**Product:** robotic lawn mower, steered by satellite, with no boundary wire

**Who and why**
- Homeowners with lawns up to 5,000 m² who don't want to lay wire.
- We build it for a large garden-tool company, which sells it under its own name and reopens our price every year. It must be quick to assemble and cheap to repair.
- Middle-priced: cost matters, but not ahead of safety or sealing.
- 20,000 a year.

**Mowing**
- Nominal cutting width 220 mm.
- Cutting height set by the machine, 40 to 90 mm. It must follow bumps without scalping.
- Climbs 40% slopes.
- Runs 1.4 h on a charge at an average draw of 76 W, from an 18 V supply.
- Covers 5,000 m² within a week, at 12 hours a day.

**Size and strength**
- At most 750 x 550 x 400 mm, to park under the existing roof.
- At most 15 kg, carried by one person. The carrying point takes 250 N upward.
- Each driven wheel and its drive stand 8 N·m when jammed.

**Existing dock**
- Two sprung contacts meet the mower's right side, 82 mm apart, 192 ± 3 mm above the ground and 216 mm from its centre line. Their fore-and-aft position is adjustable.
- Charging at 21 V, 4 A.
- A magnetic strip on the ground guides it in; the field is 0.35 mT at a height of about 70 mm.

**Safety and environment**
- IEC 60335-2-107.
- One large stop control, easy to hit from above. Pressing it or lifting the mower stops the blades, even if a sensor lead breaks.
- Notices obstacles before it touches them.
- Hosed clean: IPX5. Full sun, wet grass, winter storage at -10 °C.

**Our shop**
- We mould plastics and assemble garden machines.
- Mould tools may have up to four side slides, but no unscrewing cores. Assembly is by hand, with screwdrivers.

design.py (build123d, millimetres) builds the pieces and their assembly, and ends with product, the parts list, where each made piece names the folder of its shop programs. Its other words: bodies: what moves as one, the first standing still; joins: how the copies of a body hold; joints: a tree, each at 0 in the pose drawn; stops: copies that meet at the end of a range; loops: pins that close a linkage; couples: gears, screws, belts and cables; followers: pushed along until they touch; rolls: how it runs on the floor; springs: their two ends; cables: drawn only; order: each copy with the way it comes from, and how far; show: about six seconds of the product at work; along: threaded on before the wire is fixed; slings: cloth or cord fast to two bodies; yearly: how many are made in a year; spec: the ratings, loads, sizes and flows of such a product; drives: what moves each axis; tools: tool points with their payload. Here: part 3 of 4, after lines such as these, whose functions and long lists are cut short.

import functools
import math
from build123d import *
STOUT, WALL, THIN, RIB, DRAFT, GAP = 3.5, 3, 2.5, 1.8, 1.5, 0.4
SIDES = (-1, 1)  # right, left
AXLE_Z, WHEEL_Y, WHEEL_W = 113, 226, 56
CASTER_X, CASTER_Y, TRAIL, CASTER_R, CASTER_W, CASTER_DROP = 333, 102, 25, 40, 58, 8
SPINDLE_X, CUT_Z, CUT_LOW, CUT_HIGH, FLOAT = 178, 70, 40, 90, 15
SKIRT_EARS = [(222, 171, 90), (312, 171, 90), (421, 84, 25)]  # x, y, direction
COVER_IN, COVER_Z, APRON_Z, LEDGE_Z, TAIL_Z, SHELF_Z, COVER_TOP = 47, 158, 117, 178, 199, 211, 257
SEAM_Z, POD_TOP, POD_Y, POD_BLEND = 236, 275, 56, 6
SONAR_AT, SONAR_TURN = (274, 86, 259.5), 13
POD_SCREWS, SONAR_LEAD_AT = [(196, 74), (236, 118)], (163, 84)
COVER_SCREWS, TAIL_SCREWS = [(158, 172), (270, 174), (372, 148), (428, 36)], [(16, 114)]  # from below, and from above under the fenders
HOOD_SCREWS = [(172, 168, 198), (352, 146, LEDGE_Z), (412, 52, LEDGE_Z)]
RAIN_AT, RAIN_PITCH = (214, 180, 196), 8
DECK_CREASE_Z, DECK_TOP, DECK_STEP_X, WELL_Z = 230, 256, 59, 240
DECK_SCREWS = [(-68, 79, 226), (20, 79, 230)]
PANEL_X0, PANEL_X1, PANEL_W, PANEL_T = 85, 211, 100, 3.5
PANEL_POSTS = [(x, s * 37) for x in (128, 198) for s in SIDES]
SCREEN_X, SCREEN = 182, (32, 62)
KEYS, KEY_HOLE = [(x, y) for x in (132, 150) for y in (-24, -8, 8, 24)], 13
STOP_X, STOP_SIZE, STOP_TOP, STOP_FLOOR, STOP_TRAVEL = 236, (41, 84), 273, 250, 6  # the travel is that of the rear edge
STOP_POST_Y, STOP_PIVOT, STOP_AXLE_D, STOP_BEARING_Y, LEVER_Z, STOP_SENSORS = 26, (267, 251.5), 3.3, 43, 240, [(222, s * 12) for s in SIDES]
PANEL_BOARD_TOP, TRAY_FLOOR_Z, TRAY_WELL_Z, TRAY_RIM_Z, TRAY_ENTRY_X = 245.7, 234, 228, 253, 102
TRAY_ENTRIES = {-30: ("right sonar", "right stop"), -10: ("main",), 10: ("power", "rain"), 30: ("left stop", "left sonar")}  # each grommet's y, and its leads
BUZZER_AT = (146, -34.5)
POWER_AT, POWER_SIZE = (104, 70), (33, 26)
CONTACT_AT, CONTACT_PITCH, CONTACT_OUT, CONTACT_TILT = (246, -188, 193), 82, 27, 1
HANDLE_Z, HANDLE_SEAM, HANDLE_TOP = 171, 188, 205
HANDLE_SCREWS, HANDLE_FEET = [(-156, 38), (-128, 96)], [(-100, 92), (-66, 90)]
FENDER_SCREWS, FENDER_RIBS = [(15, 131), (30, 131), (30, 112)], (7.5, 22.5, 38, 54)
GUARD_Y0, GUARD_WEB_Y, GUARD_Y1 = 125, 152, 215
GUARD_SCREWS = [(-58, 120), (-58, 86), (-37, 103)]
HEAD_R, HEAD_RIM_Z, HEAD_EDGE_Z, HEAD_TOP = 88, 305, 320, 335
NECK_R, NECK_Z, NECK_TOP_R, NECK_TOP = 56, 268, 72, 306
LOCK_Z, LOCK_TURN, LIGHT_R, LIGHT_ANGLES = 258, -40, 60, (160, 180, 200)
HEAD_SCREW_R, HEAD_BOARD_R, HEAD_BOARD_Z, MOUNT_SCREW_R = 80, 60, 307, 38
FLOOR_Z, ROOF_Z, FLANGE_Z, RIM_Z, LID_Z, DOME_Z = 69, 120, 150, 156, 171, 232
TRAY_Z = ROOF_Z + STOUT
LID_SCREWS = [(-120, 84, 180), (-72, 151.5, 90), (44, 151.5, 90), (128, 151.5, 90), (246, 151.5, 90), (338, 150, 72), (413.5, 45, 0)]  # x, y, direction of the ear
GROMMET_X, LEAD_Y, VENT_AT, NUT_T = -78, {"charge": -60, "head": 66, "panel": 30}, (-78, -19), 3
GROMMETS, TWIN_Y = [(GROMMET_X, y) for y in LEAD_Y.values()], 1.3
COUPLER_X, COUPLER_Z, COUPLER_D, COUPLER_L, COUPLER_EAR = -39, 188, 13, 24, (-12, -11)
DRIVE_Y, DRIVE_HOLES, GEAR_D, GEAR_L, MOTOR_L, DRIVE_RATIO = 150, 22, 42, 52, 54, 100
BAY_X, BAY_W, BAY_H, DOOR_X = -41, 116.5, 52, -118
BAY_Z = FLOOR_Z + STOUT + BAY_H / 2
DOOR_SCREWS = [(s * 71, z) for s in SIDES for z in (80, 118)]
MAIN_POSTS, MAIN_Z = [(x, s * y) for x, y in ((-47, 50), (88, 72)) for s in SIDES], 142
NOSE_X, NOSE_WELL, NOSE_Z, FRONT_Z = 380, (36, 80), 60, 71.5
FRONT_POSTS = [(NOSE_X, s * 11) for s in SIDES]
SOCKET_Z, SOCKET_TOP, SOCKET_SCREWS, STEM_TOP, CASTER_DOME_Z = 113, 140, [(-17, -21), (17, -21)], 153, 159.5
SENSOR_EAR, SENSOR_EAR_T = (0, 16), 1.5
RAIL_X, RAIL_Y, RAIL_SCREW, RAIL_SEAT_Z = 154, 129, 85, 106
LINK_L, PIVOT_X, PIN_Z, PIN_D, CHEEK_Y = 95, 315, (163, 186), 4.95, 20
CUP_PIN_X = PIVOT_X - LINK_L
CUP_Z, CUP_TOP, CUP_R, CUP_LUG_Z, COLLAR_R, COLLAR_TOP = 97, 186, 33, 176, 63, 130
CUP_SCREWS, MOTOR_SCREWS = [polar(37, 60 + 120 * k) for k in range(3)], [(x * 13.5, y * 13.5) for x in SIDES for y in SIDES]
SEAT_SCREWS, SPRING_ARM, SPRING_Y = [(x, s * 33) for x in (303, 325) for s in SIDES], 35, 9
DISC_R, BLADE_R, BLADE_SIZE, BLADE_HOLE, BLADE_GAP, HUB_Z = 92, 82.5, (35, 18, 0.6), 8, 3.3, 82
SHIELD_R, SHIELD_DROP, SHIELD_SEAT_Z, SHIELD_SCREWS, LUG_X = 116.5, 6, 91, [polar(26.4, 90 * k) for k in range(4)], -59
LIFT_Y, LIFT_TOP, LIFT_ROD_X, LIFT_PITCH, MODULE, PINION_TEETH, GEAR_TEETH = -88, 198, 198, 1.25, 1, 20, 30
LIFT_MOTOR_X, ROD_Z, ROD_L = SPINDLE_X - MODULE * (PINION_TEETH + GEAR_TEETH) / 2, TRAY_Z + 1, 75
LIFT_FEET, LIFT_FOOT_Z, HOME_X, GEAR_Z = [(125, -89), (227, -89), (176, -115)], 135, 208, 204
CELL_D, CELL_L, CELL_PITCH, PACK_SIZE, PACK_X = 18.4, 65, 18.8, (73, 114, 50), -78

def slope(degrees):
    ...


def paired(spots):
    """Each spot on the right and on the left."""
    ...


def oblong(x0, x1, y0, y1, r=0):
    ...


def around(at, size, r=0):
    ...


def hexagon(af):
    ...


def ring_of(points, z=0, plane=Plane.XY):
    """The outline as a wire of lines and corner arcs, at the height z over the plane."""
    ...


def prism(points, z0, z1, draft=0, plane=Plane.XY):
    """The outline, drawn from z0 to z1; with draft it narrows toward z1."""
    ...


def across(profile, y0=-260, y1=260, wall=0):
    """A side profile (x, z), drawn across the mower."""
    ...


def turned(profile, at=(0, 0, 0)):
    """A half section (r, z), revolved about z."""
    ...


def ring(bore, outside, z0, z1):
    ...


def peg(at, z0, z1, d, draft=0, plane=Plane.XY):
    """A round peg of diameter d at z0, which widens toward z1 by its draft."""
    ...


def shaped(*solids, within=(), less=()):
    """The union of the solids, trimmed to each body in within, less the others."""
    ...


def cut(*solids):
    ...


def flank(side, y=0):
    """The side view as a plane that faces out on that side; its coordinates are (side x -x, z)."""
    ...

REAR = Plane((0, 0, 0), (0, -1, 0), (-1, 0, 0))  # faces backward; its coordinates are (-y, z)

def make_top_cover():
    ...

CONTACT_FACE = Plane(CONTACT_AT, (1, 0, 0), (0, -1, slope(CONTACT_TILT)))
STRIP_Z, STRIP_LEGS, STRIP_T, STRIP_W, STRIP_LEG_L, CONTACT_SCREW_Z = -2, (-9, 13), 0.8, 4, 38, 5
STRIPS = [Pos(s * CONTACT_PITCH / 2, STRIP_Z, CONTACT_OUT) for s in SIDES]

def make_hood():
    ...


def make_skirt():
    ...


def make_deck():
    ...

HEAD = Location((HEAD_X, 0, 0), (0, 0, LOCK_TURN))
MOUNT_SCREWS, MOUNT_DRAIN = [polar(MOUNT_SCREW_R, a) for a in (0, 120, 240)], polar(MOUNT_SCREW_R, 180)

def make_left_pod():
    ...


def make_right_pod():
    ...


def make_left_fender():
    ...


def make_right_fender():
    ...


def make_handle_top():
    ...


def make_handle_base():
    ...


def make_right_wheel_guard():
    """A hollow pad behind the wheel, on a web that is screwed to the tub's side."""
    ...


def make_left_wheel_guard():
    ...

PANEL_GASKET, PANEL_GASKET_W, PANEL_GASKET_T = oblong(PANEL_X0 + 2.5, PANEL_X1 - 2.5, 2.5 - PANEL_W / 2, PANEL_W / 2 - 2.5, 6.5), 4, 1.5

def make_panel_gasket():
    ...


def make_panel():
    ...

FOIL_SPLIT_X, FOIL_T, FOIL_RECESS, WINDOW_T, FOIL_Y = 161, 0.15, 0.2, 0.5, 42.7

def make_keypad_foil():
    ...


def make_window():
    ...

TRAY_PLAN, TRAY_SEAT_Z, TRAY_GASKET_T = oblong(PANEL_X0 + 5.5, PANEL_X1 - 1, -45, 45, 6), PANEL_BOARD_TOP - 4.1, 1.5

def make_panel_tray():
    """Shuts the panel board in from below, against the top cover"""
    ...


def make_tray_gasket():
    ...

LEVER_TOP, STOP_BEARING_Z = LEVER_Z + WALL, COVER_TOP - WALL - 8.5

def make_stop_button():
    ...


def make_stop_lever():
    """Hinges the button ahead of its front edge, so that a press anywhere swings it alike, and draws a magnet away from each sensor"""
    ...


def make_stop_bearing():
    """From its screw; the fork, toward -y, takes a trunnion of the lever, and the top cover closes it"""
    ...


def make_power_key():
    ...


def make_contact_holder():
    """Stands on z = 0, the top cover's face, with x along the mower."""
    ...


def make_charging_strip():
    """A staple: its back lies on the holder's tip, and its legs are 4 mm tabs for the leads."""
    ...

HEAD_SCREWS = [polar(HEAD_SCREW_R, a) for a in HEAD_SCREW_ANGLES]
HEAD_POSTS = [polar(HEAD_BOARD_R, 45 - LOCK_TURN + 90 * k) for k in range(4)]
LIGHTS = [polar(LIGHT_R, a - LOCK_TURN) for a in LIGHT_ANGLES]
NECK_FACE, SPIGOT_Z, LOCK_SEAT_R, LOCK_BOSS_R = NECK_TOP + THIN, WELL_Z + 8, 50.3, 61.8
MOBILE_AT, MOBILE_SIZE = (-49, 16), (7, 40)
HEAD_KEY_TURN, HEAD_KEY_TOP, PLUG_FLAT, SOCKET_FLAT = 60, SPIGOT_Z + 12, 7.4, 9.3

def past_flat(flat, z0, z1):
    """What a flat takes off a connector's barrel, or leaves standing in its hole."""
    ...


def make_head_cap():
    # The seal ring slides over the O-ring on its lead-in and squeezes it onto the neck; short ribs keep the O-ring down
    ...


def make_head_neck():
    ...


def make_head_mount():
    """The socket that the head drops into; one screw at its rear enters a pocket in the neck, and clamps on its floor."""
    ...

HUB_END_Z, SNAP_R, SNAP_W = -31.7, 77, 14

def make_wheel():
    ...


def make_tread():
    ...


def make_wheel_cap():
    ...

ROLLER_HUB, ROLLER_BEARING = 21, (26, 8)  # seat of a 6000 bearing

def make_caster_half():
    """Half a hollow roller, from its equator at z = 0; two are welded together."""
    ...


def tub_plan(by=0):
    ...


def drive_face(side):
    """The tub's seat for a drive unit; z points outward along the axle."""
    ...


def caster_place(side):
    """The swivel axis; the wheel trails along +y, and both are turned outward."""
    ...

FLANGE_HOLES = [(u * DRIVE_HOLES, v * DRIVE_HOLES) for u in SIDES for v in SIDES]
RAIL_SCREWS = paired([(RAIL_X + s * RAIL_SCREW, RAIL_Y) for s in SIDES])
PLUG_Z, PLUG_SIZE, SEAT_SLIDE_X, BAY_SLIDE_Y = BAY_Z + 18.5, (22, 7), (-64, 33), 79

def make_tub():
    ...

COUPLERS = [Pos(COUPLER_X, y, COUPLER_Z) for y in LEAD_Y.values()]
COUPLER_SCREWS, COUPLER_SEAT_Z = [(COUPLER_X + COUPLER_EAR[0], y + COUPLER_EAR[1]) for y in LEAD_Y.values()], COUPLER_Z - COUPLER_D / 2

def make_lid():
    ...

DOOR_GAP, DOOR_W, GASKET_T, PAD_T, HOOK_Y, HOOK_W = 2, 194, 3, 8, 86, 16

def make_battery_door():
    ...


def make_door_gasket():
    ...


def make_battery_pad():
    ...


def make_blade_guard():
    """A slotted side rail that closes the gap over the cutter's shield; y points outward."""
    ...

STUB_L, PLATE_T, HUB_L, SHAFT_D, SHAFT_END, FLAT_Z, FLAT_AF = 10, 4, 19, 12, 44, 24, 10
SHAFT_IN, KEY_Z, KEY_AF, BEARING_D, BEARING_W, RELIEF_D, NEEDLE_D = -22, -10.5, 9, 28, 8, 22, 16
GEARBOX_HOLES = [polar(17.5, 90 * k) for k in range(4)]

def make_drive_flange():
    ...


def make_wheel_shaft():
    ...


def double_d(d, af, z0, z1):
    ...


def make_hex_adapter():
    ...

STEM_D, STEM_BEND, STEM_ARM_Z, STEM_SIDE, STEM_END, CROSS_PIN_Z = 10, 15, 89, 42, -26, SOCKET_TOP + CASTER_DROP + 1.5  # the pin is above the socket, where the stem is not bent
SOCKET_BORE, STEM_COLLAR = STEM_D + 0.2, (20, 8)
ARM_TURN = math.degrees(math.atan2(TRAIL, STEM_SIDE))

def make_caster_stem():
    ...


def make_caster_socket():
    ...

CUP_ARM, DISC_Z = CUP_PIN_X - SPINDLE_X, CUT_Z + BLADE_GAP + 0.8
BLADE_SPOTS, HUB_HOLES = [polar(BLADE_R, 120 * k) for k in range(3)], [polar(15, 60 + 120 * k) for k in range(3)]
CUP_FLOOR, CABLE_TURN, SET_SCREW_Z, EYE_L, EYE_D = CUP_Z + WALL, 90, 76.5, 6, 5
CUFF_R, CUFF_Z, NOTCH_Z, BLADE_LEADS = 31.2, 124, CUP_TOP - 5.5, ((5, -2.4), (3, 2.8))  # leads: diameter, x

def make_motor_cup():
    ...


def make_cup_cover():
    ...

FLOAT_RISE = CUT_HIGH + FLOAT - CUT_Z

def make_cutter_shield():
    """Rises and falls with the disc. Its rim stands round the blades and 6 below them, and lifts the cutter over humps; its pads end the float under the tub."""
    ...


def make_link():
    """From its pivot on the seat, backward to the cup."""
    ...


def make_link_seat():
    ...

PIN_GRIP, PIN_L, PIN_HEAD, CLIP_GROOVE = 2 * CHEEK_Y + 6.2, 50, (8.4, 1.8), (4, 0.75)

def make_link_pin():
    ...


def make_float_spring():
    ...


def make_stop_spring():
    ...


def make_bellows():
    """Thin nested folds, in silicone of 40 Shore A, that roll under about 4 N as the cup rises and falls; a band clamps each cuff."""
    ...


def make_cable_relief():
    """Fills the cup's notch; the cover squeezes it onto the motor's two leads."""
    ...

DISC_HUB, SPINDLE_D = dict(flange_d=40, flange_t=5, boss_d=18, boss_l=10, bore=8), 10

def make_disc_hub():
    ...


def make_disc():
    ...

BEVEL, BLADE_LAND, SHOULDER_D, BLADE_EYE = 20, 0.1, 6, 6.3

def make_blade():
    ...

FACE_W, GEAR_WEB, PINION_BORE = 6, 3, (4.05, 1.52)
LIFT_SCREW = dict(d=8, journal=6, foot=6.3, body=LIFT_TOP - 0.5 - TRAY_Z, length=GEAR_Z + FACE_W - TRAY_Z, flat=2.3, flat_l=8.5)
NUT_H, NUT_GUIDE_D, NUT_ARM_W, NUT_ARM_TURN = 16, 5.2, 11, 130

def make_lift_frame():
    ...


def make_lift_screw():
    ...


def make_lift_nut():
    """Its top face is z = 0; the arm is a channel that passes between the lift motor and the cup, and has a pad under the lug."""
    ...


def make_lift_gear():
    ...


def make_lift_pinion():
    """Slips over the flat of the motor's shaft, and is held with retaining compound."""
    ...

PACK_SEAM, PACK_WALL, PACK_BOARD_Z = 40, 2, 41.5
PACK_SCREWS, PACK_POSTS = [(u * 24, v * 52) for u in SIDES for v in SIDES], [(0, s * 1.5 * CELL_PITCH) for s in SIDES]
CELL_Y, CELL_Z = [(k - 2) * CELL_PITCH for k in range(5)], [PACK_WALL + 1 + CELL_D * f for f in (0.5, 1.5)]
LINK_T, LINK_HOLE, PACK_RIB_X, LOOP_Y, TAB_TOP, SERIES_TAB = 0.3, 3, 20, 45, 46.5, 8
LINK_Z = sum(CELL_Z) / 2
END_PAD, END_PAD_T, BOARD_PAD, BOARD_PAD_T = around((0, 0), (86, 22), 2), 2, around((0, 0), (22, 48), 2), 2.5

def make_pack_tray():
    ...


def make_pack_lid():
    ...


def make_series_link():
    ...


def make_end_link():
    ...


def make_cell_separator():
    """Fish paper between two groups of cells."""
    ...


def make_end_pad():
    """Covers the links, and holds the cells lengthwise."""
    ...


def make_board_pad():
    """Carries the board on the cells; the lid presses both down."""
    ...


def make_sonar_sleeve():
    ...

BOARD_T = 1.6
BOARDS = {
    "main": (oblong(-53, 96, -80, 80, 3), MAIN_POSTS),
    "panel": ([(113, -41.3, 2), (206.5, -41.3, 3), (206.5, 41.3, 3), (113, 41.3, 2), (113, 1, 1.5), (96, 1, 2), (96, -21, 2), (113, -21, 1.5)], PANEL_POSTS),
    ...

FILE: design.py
SOCKETS = {  # the middle of each mouth, and the way it faces
    "main": {"battery": (-53, -4, 180), "pack sense": (-53, 10, 180), "charge": (-53, -19, 180), "head": (-53, 30, 180), "panel": (-53, 66, 180),
             "right": (-8, -80, -90), "right Hall": (13, -80, -90), "left": (-4, 80, 90), "left Hall": (-25, 80, 90), "blade": (64, 80, 90), "blade Hall": (43, 80, 90),
             "lift": (96, -52, 0), "home": (96, -34, 0), "front": (96, 34, 0)},
    "panel": {name: (113, y + 4 * s, 180) if len(names) > 1 else (TRAY_ENTRY_X, y, 90) for y, names in TRAY_ENTRIES.items() for s, name in zip(SIDES, names)},
    "front": {"main": (NOSE_X, 0, 0), "right lift": (NOSE_X, -19, 0), "left lift": (NOSE_X, 19, 0)},
    "head": {"main": (-12, -28, 0), "GNSS": (-12.05, 27, -90), "mobile": (41.3, 12, 90)},
}
PACK_PADS = {"B0": (-13, -41), "B1": (14, -28), "B2": (-14, -9.3), "B3": (14, 13.5), "B4": (-14, 28), "B5": (13, 41), "plus": (13, 7.5), "minus": (13, -7.5), "NTC": (14, 2.3), "ID": (14, -2.3)}


def bare_board(name):
    outline, holes = BOARDS[name]
    with BuildPart() as board:
        add(prism(outline, 0, BOARD_T))
        cut(*[peg(p, -1, 3, 3.2) for p in holes])
    return board.part


def make_main_board():
    return bare_board("main")


def make_panel_board():
    return bare_board("panel")


def make_front_board():
    return bare_board("front")


def make_head_board():
    return bare_board("head")


def make_pack_board():
    with BuildPart() as board:
        add(bare_board("pack"))
        cut(*[peg(PACK_PADS[name], -1, 3, 2) for name in ("B0", "B5", "plus", "minus")])  # for the power leads
    return board.part

# ---------------------------------------------------------------- bought parts

def pan_screw(d, length, head_d, head_h, point):
    with BuildPart() as screw:
        add(turned([(0, -length), (d / 2 - point / 2, -length), (d / 2, point - length), (d / 2, 0), (head_d / 2, 0), (head_d / 2, 0.55 * head_h), (0.33 * head_d, head_h), (0, head_h)]))
        cut(*[prism(around((0, 0), size), 0.45 * head_h, head_h + 1) for size in ((d, 0.22 * d), (0.22 * d, d))])
    return screw.part


@functools.cache
def tapping_screw(d, length):
    return pan_screw(d, length, 1.9 * d, 0.83 * d, 0.8 * d)


@functools.cache
def machine_screw(d, length):
    """ISO 7045"""
    return pan_screw(d, length, *{3: (5.6, 2.4), 4: (8, 3.1)}[d], 0.15 * d)


def cap_screw(d, length, head_d, key):
    """ISO 4762"""
    return shaped(peg((0, 0), -length, 0, d), peg((0, 0), 0, d, head_d), less=[prism(hexagon(key), 0.45 * d, d)])


def blade_screw():
    """M4 shoulder screw, from the face of its head."""
    grip = DISC_Z - CUT_Z + 0.1
    return shaped(peg((0, 0), 0, 2.2, 11), peg((0, 0), -grip, 0, SHOULDER_D), peg((0, 0), -grip - 6, -grip, 4), less=[prism(hexagon(3), 0.4, 3)])


def set_screw():
    """ISO 4026 M4 x 5"""
    return shaped(peg((0, 0), -5, 0, 4), less=[prism(hexagon(2), -2.3, 0)])


def stem_collar():
    d, width = STEM_COLLAR
    return shaped(ring(STEM_D, d, -width / 2, width / 2), less=[peg((0, 0), 0, d, 4, plane=Plane.YZ)])


def e_clip():
    """DIN 6799-4"""
    return shaped(ring(4, 9, 0, 0.7), less=[prism([(0, -1.6), (5, -2.2), (5, 2.2), (0, 1.6)], -1, 1)])


def circlip():
    """DIN 471-12"""
    return shaped(ring(11.5, 16, 0, 1), less=[prism(oblong(0, 10, -1, 1), -1, 2)])


def outer_ring(d, width, inside):
    """Of a sealed ball bearing, with its seals set back."""
    return shaped(ring(inside, d, 0.3, width - 0.3), ring(d - 5, d, 0, width))


def o_ring(bore, cord):
    return Solid.make_torus((bore + cord) / 2, cord / 2)


def lid_seal():
    path = ring_of(tub_plan(-1.4), RIM_Z - 1.5)
    return Solid.sweep(Face(Wire.make_circle(2, Plane(path @ 0, z_dir=path % 0))), path)


GEARBOX_END, DRIVE_END = -STUB_L - GEAR_L, -STUB_L - GEAR_L - MOTOR_L


def drive_gearbox():
    case = turned([(12.5, -BEARING_W), (BEARING_D / 2 - 0.02, -BEARING_W), (BEARING_D / 2 - 0.02, -STUB_L), (GEAR_D / 2, -STUB_L), (GEAR_D / 2, GEARBOX_END), (5, GEARBOX_END), (5, GEARBOX_END + 3),
                   (17, GEARBOX_END + 3), (17, -24), (12.5, -24)])
    return shaped(case, less=[peg(p, -STUB_L - 8, -STUB_L, 3) for p in GEARBOX_HOLES])


def drive_carrier():
    """The output carrier, with the three planetary stages behind it."""
    stages = [peg(polar(10, 120 * k + 40 * n), z - 7, z, 13) for n, z in enumerate((-28, -39, -50)) for k in range(3)] + [peg((0, 0), z, z + 3, 32) for z in (-28, -39, -50)]
    return shaped(peg((0, 0), -26, KEY_Z, 24.9), peg((0, 0), -48, -26, 8), *stages, less=[double_d(SHAFT_D + 0.1, KEY_AF + 0.1, SHAFT_IN - 0.5, KEY_Z)])


def motor_case(d, z0, z1, shaft, rotor):
    """A can with end shields; its shaft leaves at z1."""
    return turned([(shaft / 2 + 0.03, z1), (d / 2, z1, 1), (d / 2, z0, 2), (0, z0), (0, z0 + 4), (shaft / 2 + 0.03, z0 + 4), (shaft / 2 + 0.03, z0 + 11), (rotor / 2 + 0.5, z0 + 11),
                   (rotor / 2 + 0.5, z1 - 9), (shaft / 2 + 0.03, z1 - 9)])


def motor_rotor(z0, z1, shaft, rotor, reach):
    return shaped(peg((0, 0), z0 + 4.1, z1 + reach, shaft), peg((0, 0), z0 + 11.1, z1 - 9.1, rotor))


BLADE_MOTOR_L, SPINDLE_L, LIFT_MOTOR_L = 70, 28, 56


def blade_motor():
    return shaped(motor_case(57, -BLADE_MOTOR_L, 0, SPINDLE_D, 28), less=[peg(p, -7, 0, 4) for p in MOTOR_SCREWS])


def blade_rotor():
    """The hub seats on the shaft's shoulder. The flat stops short of the tip, so a slack set screw still carries the hub."""
    shoulder, screw = CUP_FLOOR - HUB_Z - DISC_HUB["flange_t"], CUP_FLOOR - SET_SCREW_Z
    return shaped(motor_rotor(-BLADE_MOTOR_L, 0, SPINDLE_D, 28, shoulder), peg((0, 0), 0, SPINDLE_L, DISC_HUB["bore"]), less=[prism(oblong(3.5, 5, -4, 4), screw - 3, screw + 2.5)])


def lift_motor():
    return shaped(motor_case(25, -LIFT_MOTOR_L, 0, 4, 12), ring(4.06, 7, 0, 2.5), less=[peg((0, s * 8.5), -6, 0, 3) for s in SIDES])


def lift_rotor():
    return shaped(motor_rotor(-LIFT_MOTOR_L, 0, 4, 12, 12), less=[prism(oblong(-3, 3, 1.5, 3), GEAR_Z - LIFT_TOP, 12)])


def cell():
    """18650"""
    return turned([(0, 0), (CELL_D / 2, 0, 0.5), (CELL_D / 2, CELL_L - 1.2, 0.5), (3.3, CELL_L - 1.2), (3.3, CELL_L), (0, CELL_L)])


def pack_plug():
    return shaped(prism(around((0, 0), PLUG_SIZE, 1), -10, 0), prism(around((0, 0), (24.6, 5)), -4, -2.3), less=[prism(around((0, 0), (16, 2)), -8, 0)])


def pull_loop():
    """Hangs from the bar of the pack's eye."""
    return shaped(across(oblong(-1.9, 1.9, -30, 0.8, 1.2), -5, 5), less=[across(oblong(-1.1, 1.1, -29.2, 0, 0.1), -6, 6)])


def bay_socket():
    """Snaps in from the bay; its flange takes the push of the pack."""
    barbs = across([(-11.6, 3.8), (11.6, 3.8), (10.5, 7), (-10.5, 7)], -2, 2)
    return shaped(prism(around((0, 0), PLUG_SIZE, 1), 0.5, 10), prism(around((0, 0), (26, 11), 1), 0.5, 1.7), barbs, prism(around((0, 0), (16, 2)), -7.5, 0.5))


def grommet(wall, d, *ys):
    """Squeezed into a 12 mm hole, with a lip behind the wall; it grips leads of diameter d."""
    body = turned([(0, 3), (8.5, 3, 1.5), (8.5, 0), (6.6, 0), (6.6, -wall), (7.2, -wall), (5, -wall - 3.5), (0, -wall - 3.5)])
    return shaped(body, less=[peg((0, y), -8, 4, d) for y in ys])


def harness_socket():
    """From its mouth, which faces +x; an ear takes its screw."""
    low = -COUPLER_D / 2
    ear = prism(oblong(COUPLER_EAR[0] - 5, COUPLER_EAR[0] + 5, COUPLER_EAR[1] - 4.5, 0, 2), low, low + 2)
    return shaped(peg((0, 0), -COUPLER_L, 0, COUPLER_D, plane=Plane.YZ), ear, less=[peg((0, 0), -10, 1, 9, plane=Plane.YZ), peg(COUPLER_EAR, low - 1, low + 3, 3.3)])


def harness_plug():
    return shaped(peg((0, 0), 0, COUPLER_L, COUPLER_D, plane=Plane.YZ), peg((0, 0), -9.5, 0, 9, plane=Plane.YZ))


def hall_switch():
    """Potted, with its lead along y."""
    return block((6, 12), 0, 3)


def eared_hall_switch():
    return shaped(hall_switch(), prism(oblong(-3, 3, 0, SENSOR_EAR[1] + 3, 1), 0, SENSOR_EAR_T), less=[peg(SENSOR_EAR, -1, 3, 3.2)])


def push_on_clip(d):
    """A dished spring washer whose rim bites a shaft of diameter d."""
    bite = d / 2 - 0.1
    return turned([(bite, 0.9), (bite + 1.7, 0), (d - 0.5, 0), (d - 0.5, 0.4), (bite + 1.8, 0.4), (bite, 1.3)])


def panel_nut(d, af):
    return shaped(prism(hexagon(af), 0, NUT_T), less=[peg((0, 0), -1, NUT_T + 1, d)])


def headed_barrel(d, length, head_d, head_h):
    return shaped(peg((0, 0), -length, 0, d), peg((0, 0), 0, head_h, head_d))


def block(size, z0, z1, r=1):
    return prism(around((0, 0), size, r), z0, z1)


# ---------------------------------------------------------------- places

def down(p, z):
    """A screw that goes in from above."""
    return Pos(p[0], p[1], z)


def up(p, z):
    """A screw that goes in from below."""
    return Pos(p[0], p[1], z) * Rot(180, 0, 0)


DRIVES = [drive_face(s).location for s in SIDES]
WHEELS = [drive * Pos(0, 0, WHEEL_Y - DRIVE_Y) for drive in DRIVES]
CASTERS = [caster_place(s) for s in SIDES]
ROLLERS = [place * Pos(0, TRAIL, CASTER_R) * Rot(0, 90, 0) for place in CASTERS]
SPINDLE, PACK, CONTACTS = Pos(SPINDLE_X, 0), Pos(PACK_X, 0, BAY_Z - PACK_SIZE[2] / 2), CONTACT_FACE.location
BLADES = [SPINDLE * Rot(0, 0, 120 * k) * Pos(BLADE_R, 0, CUT_Z) for k in range(3)]
PINS = [Pos(x, -PIN_GRIP / 2, z) * Rot(-90, 0, 0) for x in (PIVOT_X, CUP_PIN_X) for z in PIN_Z]
SONARS = [Plane((SONAR_AT[0], s * SONAR_AT[1], SONAR_AT[2]), z_dir=(*polar(1, -s * SONAR_TURN), slope(1))).location for s in SIDES]
CELL_ENDS = [PACK * Plane((s * CELL_L / 2, 0, LINK_Z), (0, s, 0), (s, 0, 0)).location for s in SIDES]
PANEL_BOARD_Z, SPRING_X = PANEL_BOARD_TOP - BOARD_T, PIVOT_X - SPRING_ARM

if __name__ == "__main__":
    wheel, tread, wheel_cap, flange, shaft, adapter = make_wheel(), make_tread(), make_wheel_cap(), make_drive_flange(), make_wheel_shaft(), make_hex_adapter()
    stem, socket, caster_half, link, pin, blade, rail = make_caster_stem(), make_caster_socket(), make_caster_half(), make_link(), make_link_pin(), make_blade(), make_blade_guard()
    assembly = Compound(children=[
        Pos() * make_tub(),  # Tub-1
        Pos() * lid_seal(),  # Lid seal-1
        Pos() * make_lid(),  # Lid-1
        *[down(p, RIM_Z + WALL) * tapping_screw(3.9, 13) for p in paired(LID_SCREWS)],  # Lid screw
        down(GROMMETS[0], LID_Z) * grommet(STOUT, 2.2, -TWIN_Y, TWIN_Y),  # Twin grommet-1
        *[down(p, LID_Z) * grommet(STOUT, 4.5, 0) for p in GROMMETS[1:]],  # Grommet
        *[place * harness_socket() for place in COUPLERS],  # Harness socket
        *[place * harness_plug() for place in COUPLERS],  # Harness plug
        *[down(p, COUPLER_SEAT_Z + 2) * tapping_screw(2.9, 9.5) for p in COUPLER_SCREWS],  # Harness screw
        down(VENT_AT, LID_Z) * headed_barrel(12, 8, 17, 4),  # Vent-1
        up(VENT_AT, LID_Z - STOUT) * panel_nut(12, 15),  # Vent nut-1
        *[Pos(RAIL_X, s * RAIL_Y) * Rot(0, 0, 90 - 90 * s) * rail for s in SIDES],  # Blade guard
        *[up(p, RAIL_SEAT_Z - WALL) * tapping_screw(4.8, 16) for p in RAIL_SCREWS],  # Blade guard screw
        Pos() * make_skirt(),  # Skirt-1
        *[up(p, FLANGE_Z - WALL) * tapping_screw(4.8, 16) for p in paired(SKIRT_EARS)],  # Skirt screw
        Pos() * make_top_cover(),  # Top cover-1
        *[up(p, FLANGE_Z) * tapping_screw(4.8, 16) for p in paired(COVER_SCREWS)],  # Cover screw
        *[down(p, LID_Z + WALL) * tapping_screw(4.8, 16) for p in paired(TAIL_SCREWS)],  # Tail screw
        Pos() * make_hood(),  # Hood-1
        *[up(p, p[2] - WALL) * tapping_screw(3.9, 13) for p in paired(HOOD_SCREWS)],  # Hood screw
        Pos() * make_deck(),  # Deck-1
        *[up(p, p[2] - WALL) * tapping_screw(3.9, 13) for p in paired(DECK_SCREWS)],  # Deck screw
        Pos() * make_right_pod(),  # Right pod-1
        Pos() * make_left_pod(),  # Left pod-1
        *[up(p, SEAM_Z - WALL) * tapping_screw(3.9, 13) for p in paired(POD_SCREWS)],  # Pod screw
        *[place * make_sonar_sleeve() for place in SONARS],  # Sonar sleeve
        *[place * peg((0, 0), -10.5, 1.5, 16) for place in SONARS],  # Sonar
        Pos() * make_right_fender(),  # Right fender-1
        Pos() * make_left_fender(),  # Left fender-1
        *[down(p, SHELF_Z + WALL) * tapping_screw(3.9, 13) for p in paired(FENDER_SCREWS)],  # Fender screw
        Pos() * make_handle_base(),  # Handle base-1
        Pos() * make_handle_top(),  # Handle top-1
        *[up(p, HANDLE_SEAM - WALL) * tapping_screw(3.9, 13) for p in paired(HANDLE_SCREWS)],  # Handle screw
        *[down(p, HANDLE_Z + WALL) * tapping_screw(4.8, 16) for p in paired(HANDLE_FEET)],  # Handle foot screw
        Pos() * make_right_wheel_guard(),  # Right wheel guard-1
        Pos() * make_left_wheel_guard(),  # Left wheel guard-1
        *[flank(s, GUARD_WEB_Y + STOUT).location * Pos(-s * x, z) * tapping_screw(4.8, 16) for s in SIDES for x, z in GUARD_SCREWS],  # Wheel guard screw
        Pos() * make_panel(),  # Panel-1
        Pos(0, 0, COVER_TOP + 1 - PANEL_GASKET_T) * make_panel_gasket(),  # Panel gasket-1
        Pos(0, 0, COVER_TOP + PANEL_T - FOIL_RECESS) * make_keypad_foil(),  # Keypad foil-1
        Pos(0, 0, COVER_TOP + PANEL_T - WINDOW_T) * make_window(),  # Window-1
        Pos(0, 0, PANEL_BOARD_Z) * make_panel_board(),  # Panel board-1
        Pos() * make_panel_tray(),  # Panel tray-1
        Pos(0, 0, TRAY_RIM_Z) * make_tray_gasket(),  # Tray gasket-1
        *[down((TRAY_ENTRY_X, y), TRAY_WELL_Z + THIN) * grommet(THIN, 2.2, -TWIN_Y, TWIN_Y) for y, names in TRAY_ENTRIES.items() if len(names) > 1],  # Tray twin grommet
        down(SOCKETS["panel"]["main"], TRAY_WELL_Z + THIN) * grommet(THIN, 4.5, 0),  # Tray grommet-1
        down(BUZZER_AT, TRAY_FLOOR_Z + THIN) * peg((0, 0), 0, 0.3, 12),  # Sound vent-1
        *[up(p, TRAY_SEAT_Z) * ring(3.6, 7.5, 0, 1) for p in PANEL_POSTS],  # Panel screw seal
        *[up(p, TRAY_SEAT_Z - 1) * tapping_screw(2.9, 13) for p in PANEL_POSTS],  # Panel screw
        Pos(SCREEN_X, 0, PANEL_BOARD_TOP) * block((36, 63), 0, 11),  # Display-1
        *[down(p, PANEL_BOARD_TOP) * shaped(block((6, 6), 0, 3.5, 0), peg((0, 0), 3, 14.5, 3.5)) for p in KEYS],  # Key
        Pos(STOP_X, 0) * make_stop_button(),  # Stop button-1
        Pos() * make_stop_lever(),  # Stop lever-1
        *[down(p, LEVER_TOP - 2) * peg((0, 0), 0, 2, 4) for p in STOP_SENSORS],  # Stop magnet
        *[up(p, STOP_FLOOR - WALL) * hall_switch() for p in STOP_SENSORS],  # Stop sensor
        *[Pos(STOP_PIVOT[0], s * STOP_BEARING_Y) * Rot(0, 0, 90 - 90 * s) * make_stop_bearing() for s in SIDES],  # Stop bearing
        *[up((STOP_PIVOT[0], s * STOP_BEARING_Y), STOP_BEARING_Z - THIN) * tapping_screw(2.9, 9.5) for s in SIDES],  # Stop bearing screw
        *[Pos(STOP_X, s * STOP_POST_Y, STOP_FLOOR) * make_stop_spring() for s in SIDES],  # Stop spring
        *[up((STOP_X, s * STOP_POST_Y), LEVER_Z) * tapping_screw(2.9, 9.5) for s in SIDES],  # Stop screw
        down(POWER_AT, DECK_TOP) * shaped(block((POWER_SIZE[0] - 5, POWER_SIZE[1] - 5), 0, 5, 3), peg((0, 0), -9, 0, 12)),  # Power switch-1
        up(POWER_AT, DECK_TOP - WALL) * panel_nut(12, 15),  # Switch nut-1
        down(POWER_AT, DECK_TOP) * make_power_key(),  # Power key-1
        *[Pos(RAIN_AT[0] + s * RAIN_PITCH / 2, RAIN_AT[1], RAIN_AT[2] - 6) * peg((0, 0), 0, 10, 3) for s in SIDES],  # Rain pin
        CONTACTS * make_contact_holder(),  # Contact holder-1
        *[CONTACTS * place * make_charging_strip() for place in STRIPS],  # Charging strip
        *[CONTACTS * up((s * CONTACT_PITCH / 2, CONTACT_SCREW_Z), -WALL) * tapping_screw(2.9, 9.5) for s in SIDES],  # Contact screw
        HEAD * make_head_mount(),  # Head mount-1
        *[HEAD * up(p, WELL_Z - WALL) * tapping_screw(2.9, 9.5) for p in MOUNT_SCREWS],  # Mount screw
        HEAD * Pos(0, 0, WELL_Z + THIN) * shaped(headed_barrel(20, 14, 24, 2), less=[peg((0, 0), -8, 3, 12), past_flat(SOCKET_FLAT, -14, 0)]),  # Head socket-1
        HEAD * up((0, 0), WELL_Z) * panel_nut(20, 24),  # Socket nut-1
        HEAD * REAR.location * Pos(0, LOCK_Z, LOCK_BOSS_R) * ring(4, 5, -6, 0),  # Lock insert-1
        HEAD * REAR.location * Pos(0, LOCK_Z, LOCK_SEAT_R + 12) * cap_screw(4, 12, 7, 3),  # Lock screw-1
        HEAD * make_head_neck(),  # Head neck-1
        HEAD * Pos(0, 0, SPIGOT_Z + THIN) * shaped(headed_barrel(16, 5.8, 20, 4), peg((0, 0), -15, 0, 12), less=[past_flat(PLUG_FLAT, -6, 0)]),  # Head plug-1
        HEAD * up((0, 0), SPIGOT_Z) * panel_nut(16, 19),  # Plug nut-1
        HEAD * Pos(0, 0, HEAD_BOARD_Z) * make_head_board(),  # Head board-1
        *[HEAD * down(p, HEAD_BOARD_Z + BOARD_T) * tapping_screw(2.9, 9.5) for p in HEAD_POSTS],  # Head board screw
        HEAD * Pos(0, 0, HEAD_BOARD_Z + BOARD_T) * shaped(block((40, 40), 0, 4, 2), block((45, 45), 4, 10, 4), block((36, 36), 10, 14, 4)),  # Antenna-1
        HEAD * Pos(*MOBILE_AT, HEAD_BOARD_Z + BOARD_T) * block(MOBILE_SIZE, 0, 5),  # Mobile antenna-1
        HEAD * Pos(0, 0, NECK_FACE + 1.5) * o_ring(145.6, 2),  # Head seal-1
        HEAD * make_head_cap(),  # Head cap-1
        *[HEAD * down(p, HEAD_TOP - 22.5) * peg((0, 0), 0, 15, 3) for p in LIGHTS],  # Light pipe
        *[HEAD * up(p, NECK_TOP) * tapping_screw(2.9, 9.5) for p in HEAD_SCREWS],  # Head screw
        *[d * flange for d in DRIVES],  # Drive flange
        *[d * Pos(0, 0, 0.75) * o_ring(44, 2) for d in DRIVES],  # Flange seal
        *[d * down(p, PLATE_T) * tapping_screw(4.8, 16) for d in DRIVES for p in FLANGE_HOLES],  # Flange screw
        *[d * down(p, PLATE_T) * ring(3.6, 7.5, 0, 1) for d in DRIVES for p in GEARBOX_HOLES],  # Gearbox screw seal
        *[d * down(p, PLATE_T + 1) * cap_screw(3, 20, 5.5, 2.5) for d in DRIVES for p in GEARBOX_HOLES],  # Gearbox screw
        *[d * drive_gearbox() for d in DRIVES],  # Drive gearbox
        *[d * drive_carrier() for d in DRIVES],  # Drive carrier
        *[d * motor_case(GEAR_D, DRIVE_END, GEARBOX_END, 5, 20) for d in DRIVES],  # Drive motor
        *[d * motor_rotor(DRIVE_END, GEARBOX_END, 5, 20, 11.5) for d in DRIVES],  # Drive rotor
        *[d * shaft for d in DRIVES],  # Wheel shaft
        *[d * Pos(0, 0, -BEARING_W) * ring(SHAFT_D, 17.1, 0, BEARING_W) for d in DRIVES],  # Bearing inner ring
        *[d * Pos(0, 0, -BEARING_W) * outer_ring(BEARING_D, BEARING_W, 17.2) for d in DRIVES],  # Bearing outer ring
        *[d * Pos(0, 0, -BEARING_W - 1) * circlip() for d in DRIVES],  # Circlip
        *[d * ring(SHAFT_D + 0.03, NEEDLE_D + 0.05, 4, 14) for d in DRIVES],  # Needle bearing
        *[d * ring(SHAFT_D, NEEDLE_D, 15, 18) for d in DRIVES],  # Shaft seal
        *[d * Pos(0, 0, FLAT_Z) * adapter for d in DRIVES],  # Hex adapter
        *[w * wheel for w in WHEELS],  # Wheel
        *[w * tread for w in WHEELS],  # Tread
        *[w * wheel_cap for w in WHEELS],  # Wheel cap
        *[w * Pos(0, 0, HUB_END_Z + WALL) * ring(6.4, 18, 0, 1.6) for w in WHEELS],  # Wheel washer
        *[w * Pos(0, 0, HUB_END_Z + WALL + 1.6) * ring(6.4, 14, 0, 1.5) for w in WHEELS],  # Lock washer
        *[w * Pos(0, 0, HUB_END_Z + WALL + 3.1) * cap_screw(6, 16, 10, 5) for w in WHEELS],  # Wheel screw
        *[c * socket for c in CASTERS],  # Caster socket
        *[c * up(p, ROOF_Z - WALL) * tapping_screw(3.9, 13) for c in CASTERS for p in SOCKET_SCREWS],  # Socket screw
        *[c * stem for c in CASTERS],  # Caster stem
        *[c * Rot(0, 0, ARM_TURN) * Pos(-8, 0, CROSS_PIN_Z) * Rot(0, 90, 0) * peg((0, 0), 0, 16, 3) for c in CASTERS],  # Cross pin
        *[c * Pos(0, 0, SOCKET_Z - STEM_COLLAR[1] / 2) * stem_collar() for c in CASTERS],  # Stem collar
        *[c * Pos(STEM_COLLAR[0] / 2, 0, SOCKET_Z - STEM_COLLAR[1] / 2) * Rot(0, 90, 0) * set_screw() for c in CASTERS],  # Collar screw
        *[c * Pos(0, 0, STEM_TOP) * peg((0, 0), 0, 3, 6) for c in CASTERS],  # Lift magnet
        *[c * Pos(0, 0, CASTER_DOME_Z) * eared_hall_switch() for c in CASTERS],  # Lift sensor
        *[c * down(SENSOR_EAR, CASTER_DOME_Z + SENSOR_EAR_T) * tapping_screw(2.9, 9.5) for c in CASTERS],  # Lift sensor screw
        *[r * Rot(a, 0, 0) * caster_half for r in ROLLERS for a in (0, 180)],  # Caster half
        *[r * Rot(a, 0, 0) * Pos(0, 0, ROLLER_HUB - ROLLER_BEARING[1]) * ring(STEM_D, 14.7, 0, ROLLER_BEARING[1]) for r in ROLLERS for a in (0, 180)],  # Roller inner ring
        *[r * Rot(a, 0, 0) * Pos(0, 0, ROLLER_HUB - ROLLER_BEARING[1]) * outer_ring(*ROLLER_BEARING, 14.8) for r in ROLLERS for a in (0, 180)],  # Roller outer ring
        *[r * Rot(a, 0, 0) * Pos(0, 0, ROLLER_HUB) * push_on_clip(STEM_D) for r in ROLLERS for a in (0, 180)],  # Roller retainer
        Pos() * make_link_seat(),  # Link seat-1
        *[down(p, TRAY_Z + WALL) * tapping_screw(4.8, 16) for p in SEAT_SCREWS],  # Seat screw
        *[Pos(PIVOT_X, 0, z) * link for z in PIN_Z],  # Link
        *[place * pin for place in PINS],  # Link pin
        *[place * Pos(0, 0, PIN_GRIP + 0.02) * Rot(0, 0, 90) * e_clip() for place in PINS],  # Pin clip
        *[Pos(SPRING_X, s * SPRING_Y, TRAY_Z + WALL) * make_float_spring() for s in SIDES],  # Float spring
        SPINDLE * make_motor_cup(),  # Motor cup-1
        SPINDLE * Pos(0, 0, CUP_TOP) * make_cup_cover(),  # Cup cover-1
        *[SPINDLE * down(p, CUP_TOP + THIN) * tapping_screw(2.9, 9.5) for p in CUP_SCREWS],  # Cup screw
        SPINDLE * up((0, 0), CUP_FLOOR) * blade_motor(),  # Blade motor-1
        SPINDLE * up((0, 0), CUP_FLOOR) * blade_rotor(),  # Blade rotor-1
        *[SPINDLE * up(p, CUP_Z) * ring(4.6, 9, 0, 1) for p in MOTOR_SCREWS],  # Motor screw seal
        *[SPINDLE * up(p, CUP_Z - 1) * machine_screw(4, 10) for p in MOTOR_SCREWS],  # Motor screw
        SPINDLE * ring(SPINDLE_D, 16, CUP_Z - 1.5, CUP_Z + 2.5),  # Spindle seal-1
        SPINDLE * make_bellows(),  # Bellows-1
        SPINDLE * ring(63.9, 65.1, CUFF_Z - 5, CUFF_Z + 2),  # Cup clamp-1
        SPINDLE * Pos(0, CUP_R + 2.4, CUP_TOP) * Rot(90, 0, 0) * make_cable_relief(),  # Cable relief-1
        SPINDLE * ring(2 * COLLAR_R + 3.5, 2 * COLLAR_R + 4.8, TRAY_Z + 1, TRAY_Z + 6),  # Collar clamp-1
        SPINDLE * Pos(0, 0, HUB_Z) * make_disc_hub(),  # Disc hub-1
        SPINDLE * Pos(8.5, 0, SET_SCREW_Z) * Rot(0, 90, 0) * set_screw(),  # Set screw-1
        SPINDLE * make_cutter_shield(),  # Cutter shield-1
        *[SPINDLE * up(p, SHIELD_SEAT_Z - THIN) * tapping_screw(3.9, 9.5) for p in SHIELD_SCREWS],  # Shield screw
        SPINDLE * make_disc(),  # Disc-1
        *[SPINDLE * up(p, HUB_Z - WALL) * machine_screw(4, 8) for p in HUB_HOLES],  # Disc screw
        *[SPINDLE * up(p, DISC_Z) * ring(4, 5, -6, 0) for p in BLADE_SPOTS],  # Blade insert
        *[b * Pos(0, 0, z) * blade for b in BLADES for z in (0, BLADE_GAP)],  # Blade
        *[b * Pos(0, 0, 0.7) * ring(6.2, 12, 0, BLADE_GAP - 0.8) for b in BLADES],  # Blade spacer
        *[b * up((0, 0), -0.1) * blade_screw() for b in BLADES],  # Blade screw
        Pos() * make_lift_frame(),  # Lift frame-1
        *[down(p, LIFT_FOOT_Z + WALL) * tapping_screw(3.9, 13) for p in LIFT_FEET],  # Lift frame screw

        Pos(LIFT_MOTOR_X, LIFT_Y, LIFT_TOP) * lift_motor(),  # Lift motor-1
        Pos(LIFT_MOTOR_X, LIFT_Y, LIFT_TOP) * Rot(0, 0, 180 / PINION_TEETH) * lift_rotor(),  # Lift motor shaft-1
        *[Pos(LIFT_MOTOR_X, LIFT_Y + s * 8.5, LIFT_TOP + WALL) * machine_screw(3, 8) for s in SIDES],  # Lift motor screw
        Pos(LIFT_MOTOR_X, LIFT_Y, GEAR_Z) * Rot(0, 0, 180 / PINION_TEETH) * make_lift_pinion(),  # Lift pinion-1
        Pos(SPINDLE_X, LIFT_Y, GEAR_Z) * make_lift_gear(),  # Lift gear-1
        Pos(SPINDLE_X, LIFT_Y, GEAR_Z + GEAR_WEB) * push_on_clip(LIFT_SCREW["journal"]),  # Gear retainer-1
        Pos(SPINDLE_X, LIFT_Y, TRAY_Z) * make_lift_screw(),  # Lift screw-1
        Pos(SPINDLE_X, LIFT_Y, CUP_LUG_Z) * make_lift_nut(),  # Lift nut-1
        Pos(LIFT_ROD_X, LIFT_Y, ROD_Z) * peg((0, 0), 0, ROD_L, 5),  # Guide rod-1
        Pos(HOME_X, LIFT_Y, CUP_LUG_Z - 2) * peg((0, 0), 0, 2, 4),  # Home magnet-1
        Pos(HOME_X, LIFT_Y, LIFT_TOP + WALL) * headed_barrel(5, 3, 7, 7),  # Home sensor-1
        Pos(0, 0, MAIN_Z) * make_main_board(),  # Main board-1
        *[down(p, MAIN_Z + BOARD_T) * tapping_screw(2.9, 9.5) for p in MAIN_POSTS],  # Main board screw
        Pos(0, 0, FRONT_Z) * make_front_board(),  # Front board-1
        *[down(p, FRONT_Z + BOARD_T) * tapping_screw(2.9, 9.5) for p in FRONT_POSTS],  # Front board screw
        PACK * make_pack_tray(),  # Pack tray-1
        PACK * make_pack_lid(),  # Pack lid-1
        PACK * Pos(-PACK_SIZE[0] / 2 - 3.2, LOOP_Y, PACK_SEAM) * pull_loop(),  # Pull loop-1
        *[PACK * up(p, PACK_SEAM - WALL) * tapping_screw(2.9, 9.5) for p in PACK_SCREWS],  # Pack screw
        *[PACK * Pos(0, y, z) * Rot(0, 90 * (-1) ** k, 0) * Pos(0, 0, -CELL_L / 2) * cell() for z in CELL_Z for k, y in enumerate(CELL_Y)],  # Cell
        *[end * Pos(u * CELL_PITCH, 0) * make_series_link() for end in CELL_ENDS for u in (-1.5, 0.5)],  # Series link
        *[end * Pos(2 * CELL_PITCH, 0) * make_end_link() for end in CELL_ENDS],  # End link
        PACK * Pos(0, 0, PACK_BOARD_Z) * make_pack_board(),  # Pack board-1
        *[PACK * Plane((0, y + CELL_D / 2, LINK_Z), (-1, 0, 0), (0, 1, 0)).location * make_cell_separator() for y in CELL_Y[:-1]],  # Cell separator
        *[end * Pos(0, 0, LINK_T) * make_end_pad() for end in CELL_ENDS],  # End pad
        PACK * Pos(0, 0, PACK_BOARD_Z - BOARD_PAD_T) * make_board_pad(),  # Board pad-1
        Pos(PACK_X + PACK_SIZE[0] / 2, 0, PLUG_Z) * Plane.YZ.location * pack_plug(),  # Pack plug-1
        Pos(PACK_X + PACK_SIZE[0] / 2, 0, PLUG_Z) * Plane.YZ.location * bay_socket(),  # Bay socket-1
        Pos() * make_battery_door(),  # Battery door-1
        REAR.location * Pos(0, BAY_Z, DOOR_GAP - DOOR_X - GASKET_T) * make_door_gasket(),  # Door gasket-1
        REAR.location * Pos(0, BAY_Z, DOOR_GAP - DOOR_X - PAD_T) * make_battery_pad(),  # Battery pad-1
        *[REAR.location * down(p, DOOR_GAP - DOOR_X + WALL) * tapping_screw(3.9, 13) for p in DOOR_SCREWS],  # Door screw
    ])


# ---------------------------------------------------------------- product

RED, WHITE, GREY, BLACK = "#c8202c plastic", "#eeeeee plastic", "#3a3a3c plastic", "#232324 plastic"
MADE = {
    ("PP-GF30", BLACK): ["Tub", "Lid"],
    ("PP-GF30", GREY): ["Handle base", "Handle top", "Right fender", "Left fender", "Right wheel guard", "Left wheel guard"],
    ("PA6-GF30", "#2c2c2c plastic"): ["Wheel"],
    ("PP", "#2c2c2c plastic"): ["Wheel cap", "Caster half", "Blade guard"],
    ("PP", RED): ["Skirt"],
    ("rubber EPDM", "#c8202c rubber"): ["Tread"],
    ("TPE", GREY): ["Power key"],
    ("ASA", GREY): ["Top cover", "Right pod", "Left pod", "Panel"],
    ("ASA", BLACK): ["Head mount", "Head neck", "Panel tray"],
    ("ASA", WHITE): ["Hood", "Head cap"],
    ("ASA", RED): ["Deck", "Stop button"],
    ("PA6-GF30", RED): ["Contact holder"],
    ("PA6-GF30", BLACK): ["Link seat", "Link", "Motor cup", "Cup cover", "Disc", "Cutter shield", "Lift frame", "Lift nut", "Stop lever"],
    ("PA6", WHITE): ["Lift gear"],
    ("acetal (POM)", WHITE): ["Caster socket", "Stop bearing"],
    ("sintered steel", "steel"): ["Lift pinion"],
    ("PC-ABS V0", BLACK): ["Pack tray", "Pack lid", "Battery door"],
    ("PET", BLACK): ["Keypad foil"],
    ("PC", "clear"): ["Window"],
    ("rubber EPDM", "black rubber"): ["Cable relief"],
    ("silicone", "black rubber"): ["Sonar sleeve", "Bellows"],
    ("foam", "black rubber"): ["Door gasket", "Panel gasket", "Tray gasket", "Battery pad", "End pad", "Board pad"],
    ("card", "card"): ["Cell separator"],
    ("aluminium A380", "aluminium"): ["Drive flange"],
    ("aluminium 6061-T6", "aluminium"): ["Disc hub"],
    ("stainless steel 420", "stainless steel"): ["Blade"],
    ("case-hardening steel 16MnCr5", "zinc steel"): ["Wheel shaft"],
    ("stainless steel 304", "stainless steel"): ["Caster stem", "Link pin", "Lift screw", "Float spring", "Stop spring"],
    ("sintered stainless steel", "stainless steel"): ["Hex adapter"],
    ("brass C260", "nickel"): ["Charging strip"],
    ("steel DC01", "nickel"): ["Series link", "End link"],
    ("FR4", "green"): ["Main board", "Panel board", "Front board", "Head board", "Pack board"],
}
STANDARD = {
    "TAPPING 3.9x13": ["Lid screw", "Hood screw", "Deck screw", "Pod screw", "Fender screw", "Handle screw", "Socket screw", "Lift frame screw", "Door screw"],
    "TAPPING 4.8x16": ["Blade guard screw", "Skirt screw", "Cover screw", "Handle foot screw", "Wheel guard screw", "Flange screw", "Seat screw", "Tail screw"],
    "TAPPING 2.9x9.5": ["Stop screw", "Stop bearing screw", "Harness screw", "Lift sensor screw", "Mount screw", "Contact screw", "Head board screw", "Head screw", "Cup screw", "Main board screw", "Front board screw", "Pack screw"],
    "TAPPING 2.9x13": ["Panel screw"], "TAPPING 3.9x9.5": ["Shield screw"],
    "ISO4762 M4x12": ["Lock screw"], "ISO4762 M3x20": ["Gearbox screw"], "ISO4762 M6x16": ["Wheel screw"], "ISO4026 M4x5": ["Set screw", "Collar screw"],
    "ISO7045 M4x10": ["Motor screw"], "ISO7045 M4x8": ["Disc screw"], "ISO7045 M3x8": ["Lift motor screw"], "INSERT M4x6": ["Lock insert", "Blade insert"],
    "DIN6799 4": ["Pin clip"], "ISO2338 5x75": ["Guide rod"],
    "MAGNET 6x3": ["Lift magnet"], "MAGNET 4x2": ["Home magnet", "Stop magnet"], "ORING 44x2": ["Flange seal"], "ORING 145.6x2": ["Head seal"],
}


def unit(name, material, finish, grams, **more):
    return {"bought": name, "material": material, "finish": finish, "grams": grams, **more}


def tapped(d, pitch, spots, z0, z1):
    return [{"male": False, "d": d, "pitch": pitch, "from": [x, y, z0], "to": [x, y, z1]} for x, y in spots]


def threaded(d, pitch, length):
    return [{"male": True, "d": d, "pitch": pitch, "from": [0, 0, 0], "to": [0, 0, -length]}]


def lock_nut(d, pitch):
    return unit(f"panel nut M{d} x {pitch}", "PA6", BLACK, 0.5, threads=tapped(d, pitch, [(0, 0)], 0, NUT_T))


GEARMOTOR = "planetary gearbox 42 mm 100:1, three stages, with brushless motor 18 V 30 W and Hall sensors"
CUTTER_MOTOR = "brushless motor 57 mm 18 V 80 W 2900 rpm with Hall sensors and winding thermistor, on two 6000 bearings, shaft stepped to 8"
LIFT_MOTOR = "DC gear motor 25 mm 18 V 4 W 50:1 with Hall encoder"
WHEEL_BEARING, CASTER_BEARING = "sealed ball bearing 6001-2RS, 12 x 28 x 8", "sealed ball bearing 6000-2RS, 10 x 26 x 8"
# It conducts only while its magnet is near, so a lost magnet or a broken lead stops the mower
HALL_SWITCH = "potted unipolar Hall switch 3 to 24 V with lead, sourcing, switching between 15 and 36 mT"
BOUGHT = {
    "Drive gearbox": unit(GEARMOTOR, "steel", "steel", 260, threads=tapped(3, 0.5, GEARBOX_HOLES, -STUB_L, -STUB_L - 8)),
    "Drive carrier": unit(GEARMOTOR, "steel", "steel", 170),
    "Drive motor": unit(GEARMOTOR, "steel", "blackened steel", 330),
    "Drive rotor": unit(GEARMOTOR, "steel", "steel", 90),
    "Blade motor": unit(CUTTER_MOTOR, "steel", "aluminium", 640, threads=tapped(4, 0.7, MOTOR_SCREWS, 0, -7)),
    "Blade rotor": unit(CUTTER_MOTOR, "steel", "steel", 250),
    "Lift motor": unit(LIFT_MOTOR, "steel", "zinc steel", 85, threads=tapped(3, 0.5, [(0, -8.5), (0, 8.5)], 0, -6)),
    "Lift motor shaft": unit(LIFT_MOTOR, "steel", "steel", 25),
    "Cell": unit("lithium-ion cell 18650 3.6 V 3 Ah, in a PET sleeve with an insulating ring at plus", "steel", "nickel", 47),
    "Bearing inner ring": unit(WHEEL_BEARING, "bearing steel 100Cr6", "steel", 7),
    "Bearing outer ring": unit(WHEEL_BEARING, "bearing steel 100Cr6", "steel", 15),
    "Roller inner ring": unit(CASTER_BEARING, "bearing steel 100Cr6", "steel", 6),
    "Roller outer ring": unit(CASTER_BEARING, "bearing steel 100Cr6", "steel", 13),
    "Needle bearing": unit("drawn-cup needle bearing HK1210", "steel", "steel", 5),
    "Shaft seal": unit("shaft seal G 12 x 16 x 3", "rubber NBR", "black rubber", 1),
    "Spindle seal": unit("shaft seal G 10 x 16 x 4", "rubber NBR", "black rubber", 2),
    **dict.fromkeys(("Gearbox screw seal", "Panel screw seal"), unit("bonded sealing washer M3, 3.6 x 7.5 x 1, stainless with NBR lip", "stainless steel 304", "stainless steel", 0.2)),
    "Motor screw seal": unit("bonded sealing washer M4, 4.6 x 9 x 1, stainless with NBR lip", "stainless steel 304", "stainless steel", 0.3),
    "Lock washer": unit("conical lock washer DIN 6796-6, stainless", "stainless spring steel 301", "stainless steel", 1.4),
    "Cross pin": unit("spring pin ISO 8752 3 x 16, stainless", "stainless spring steel 301", "stainless steel", 0.6),
    "Rain pin": unit("grooved pin ISO 8740 3 x 10, stainless", "stainless steel 316", "stainless steel", 0.5),
    "Gear retainer": unit("push-on retaining clip 6, stainless", "stainless spring steel 301", "stainless steel", 0.3, flexible=True),
    "Pull loop": unit("polyester webbing 10 x 0.8, sewn to a loop", "fabric", "black fabric", 0.5),
    "Circlip": unit("circlip DIN 471-12", "spring steel", "blackened steel", 0.5),
    "Wheel washer": unit("washer ISO 7093 M6, stainless", "stainless steel 304", "stainless steel", 3),
    "Stem collar": unit("shaft collar 10 x 20 x 8, stainless, tapped M4", "stainless steel 304", "stainless steel", 14,
                        threads=[{"male": False, "d": 4, "pitch": 0.7, "from": [STEM_COLLAR[0] / 2, 0, 0], "to": [STEM_D / 2, 0, 0]}]),
    "Roller retainer": unit("push-on retaining clip 10, stainless", "stainless spring steel 301", "stainless steel", 0.7, flexible=True),
    "Blade spacer": unit("spacer 6.2 x 12 x 2.5, stainless", "stainless steel 304", "stainless steel", 1.6),
    "Blade screw": unit("shoulder screw M4, shoulder 6 x 4.2, stainless, with locking patch", "stainless steel 304", "stainless steel", 3.4,
                        threads=[{"male": True, "d": 4, "pitch": 0.7, "from": [0, 0, CUT_Z - DISC_Z - 0.1], "to": [0, 0, CUT_Z - DISC_Z - 6.1]}]),
    "Cup clamp": unit("stepless ear band clamp 66 x 7, stainless", "stainless steel 304", "stainless steel", 8, flexible=True),
    "Collar clamp": unit("stepless ear band clamp 131 x 5, stainless", "stainless steel 304", "stainless steel", 11, flexible=True),
    "Lid seal": unit("silicone seal cord 4, joined to a ring", "silicone", "white rubber", 22),
    **dict.fromkeys(("Grommet", "Tray grommet"), unit("sealing grommet for a 12 mm hole and a 4.5 mm cable", "rubber EPDM", "black rubber", 1.5)),
    **dict.fromkeys(("Twin grommet", "Tray twin grommet"), unit("sealing grommet for a 12 mm hole and two 2.2 mm leads", "rubber EPDM", "black rubber", 1.5)),
    "Harness socket": unit("keyed, coded and latching sealed cable socket, up to 8 poles, 30 V 5 A, with mounting ear", "PA6", BLACK, 5),
    "Harness plug": unit("keyed, coded and latching sealed cable plug, up to 8 poles, 30 V 5 A", "PA6", BLACK, 4),
    "Stop sensor": unit(HALL_SWITCH, "PA6", BLACK, 1),
    "Lift sensor": unit(HALL_SWITCH + ", with mounting ear", "PA6", BLACK, 1),
    "Vent": unit("pressure vent M12 x 1 with PTFE membrane and sealing ring", "PA6", BLACK, 2, threads=threaded(12, 1, 8)),
    "Sound vent": unit("acoustic and pressure vent 12 mm, a membrane on a self-adhesive PET ring", "PET", WHITE, 0.05),
    "Vent nut": lock_nut(12, 1), "Switch nut": lock_nut(12, 1), "Plug nut": lock_nut(16, 1), "Socket nut": lock_nut(20, 1),
    "Sonar": unit("sealed ultrasonic transducer 16 mm 40 kHz, 140 Vpp in bursts, with screened lead", "aluminium", "black paint", 6),
    "Display": unit("graphic LCD module 128 x 64 with backlight 3.3 V 0.1 W", "glass", "#c4ccc8 plastic", 24),
    "Key": unit("tactile switch 6 x 6 x 14.5, 12 V 50 mA", "PA6", BLACK, 0.4),
    "Power switch": unit("sealed push-on push-off switch 24 V 0.1 A for a 12 mm hole, with lead", "PA6", BLACK, 5, threads=threaded(12, 1, 9)),
    "Home sensor": unit("Hall proximity sensor 5 V with lead", "PA6", BLACK, 2),
    "Antenna": unit("active stacked GNSS patch antenna L1/L2, 45 mm, on its shield can with SAW filters and 28 dB amplifier, 3.3 V, U.FL lead", "ceramic", "#d8cdb4 plastic", 80),
    "Mobile antenna": unit("LTE antenna 698 to 2690 MHz, matched to 50 ohms, self-adhesive, U.FL lead", "PA6", BLACK, 3),
    "Light pipe": unit("light pipe 3 x 15", "PC", "clear", 0.15),
    "Head plug": unit("keyed sealed 6-pole plug 30 V 2 A, for a D-shaped hole", "PA6", BLACK, 7, threads=threaded(16, 1, 5.8)),
    "Head socket": unit("keyed sealed 6-pole socket 30 V 2 A, for a D-shaped hole", "PA6", BLACK, 8, threads=threaded(20, 1, 14)),
    "Pack plug": unit("keyed battery blade receptacle, 4 poles, 30 V 20 A", "PA6-GF30 V0", BLACK, 4),
    "Bay socket": unit("keyed battery blade header, 4 poles, 30 V 20 A", "PA6-GF30 V0", BLACK, 6),
}
pieces = {name: {"folder": name.lower().replace(" ", "_"), "material": material, "finish": finish} for (material, finish), names in MADE.items() for name in names}
pieces |= {name: {"bought": size} for size, names in STANDARD.items() for name in names} | BOUGHT
pieces["Lift screw"]["threads"] = [{"male": True, "d": 8, "pitch": LIFT_PITCH, "from": [0, 0, LIFT_SCREW["foot"]], "to": [0, 0, LIFT_SCREW["body"]]}]
pieces["Lift nut"]["threads"] = tapped(8, LIFT_PITCH, [(0, 0)], 0, -NUT_H)


def of(name, count, first=1):
    return [f"{name}-{k}" for k in range(first, first + count)]


def put(copies, way=(0, 0, 1), travel=30):
    return {"put": [copies] if isinstance(copies, str) else copies, "from": list(way), "travel": travel}


def group(name, first, *steps):
    return {"group": name, "steps": [{"put": [first]}, *steps]}


UP, DOWN, LEFT, RIGHT, BACK, AHEAD = (0, 0, 1), (0, 0, -1), (0, 1, 0), (0, -1, 0), (-1, 0, 0), (1, 0, 0)
NAMES = {-1: "right", 1: "left"}
bodies = {
    "chassis": ["Tub-1"],
    "lower link": ["Link-1"], "upper link": ["Link-2"],
    "cutter": ["Motor cup-1", "Cup cover-1", *of("Cup screw", 3), "Blade motor-1", *of("Motor screw", 4), *of("Motor screw seal", 4), "Spindle seal-1", "Cup clamp-1", "Cable relief-1",
               *of("Link pin", 2, 3), *of("Pin clip", 2, 3), "Cutter shield-1", *of("Shield screw", 4)],
    "disc": ["Blade rotor-1", "Disc hub-1", "Set screw-1", "Disc-1", *of("Disc screw", 3), *of("Blade insert", 3), *of("Blade spacer", 3), *of("Blade screw", 3)],
    **{f"blade {k}": [f"Blade-{k}"] for k in range(1, 7)},
    "lift nut": ["Lift nut-1", "Home magnet-1"], "lift screw": ["Lift screw-1", "Lift gear-1", "Gear retainer-1"], "lift pinion": ["Lift motor shaft-1", "Lift pinion-1"],
    "stop button": ["Stop button-1", "Stop lever-1", *of("Stop magnet", 2), *of("Stop screw", 2)],
}
SWING = [math.degrees(math.asin(rise / LINK_L)) for rise in (CUT_LOW - CUT_Z, FLOAT_RISE)]
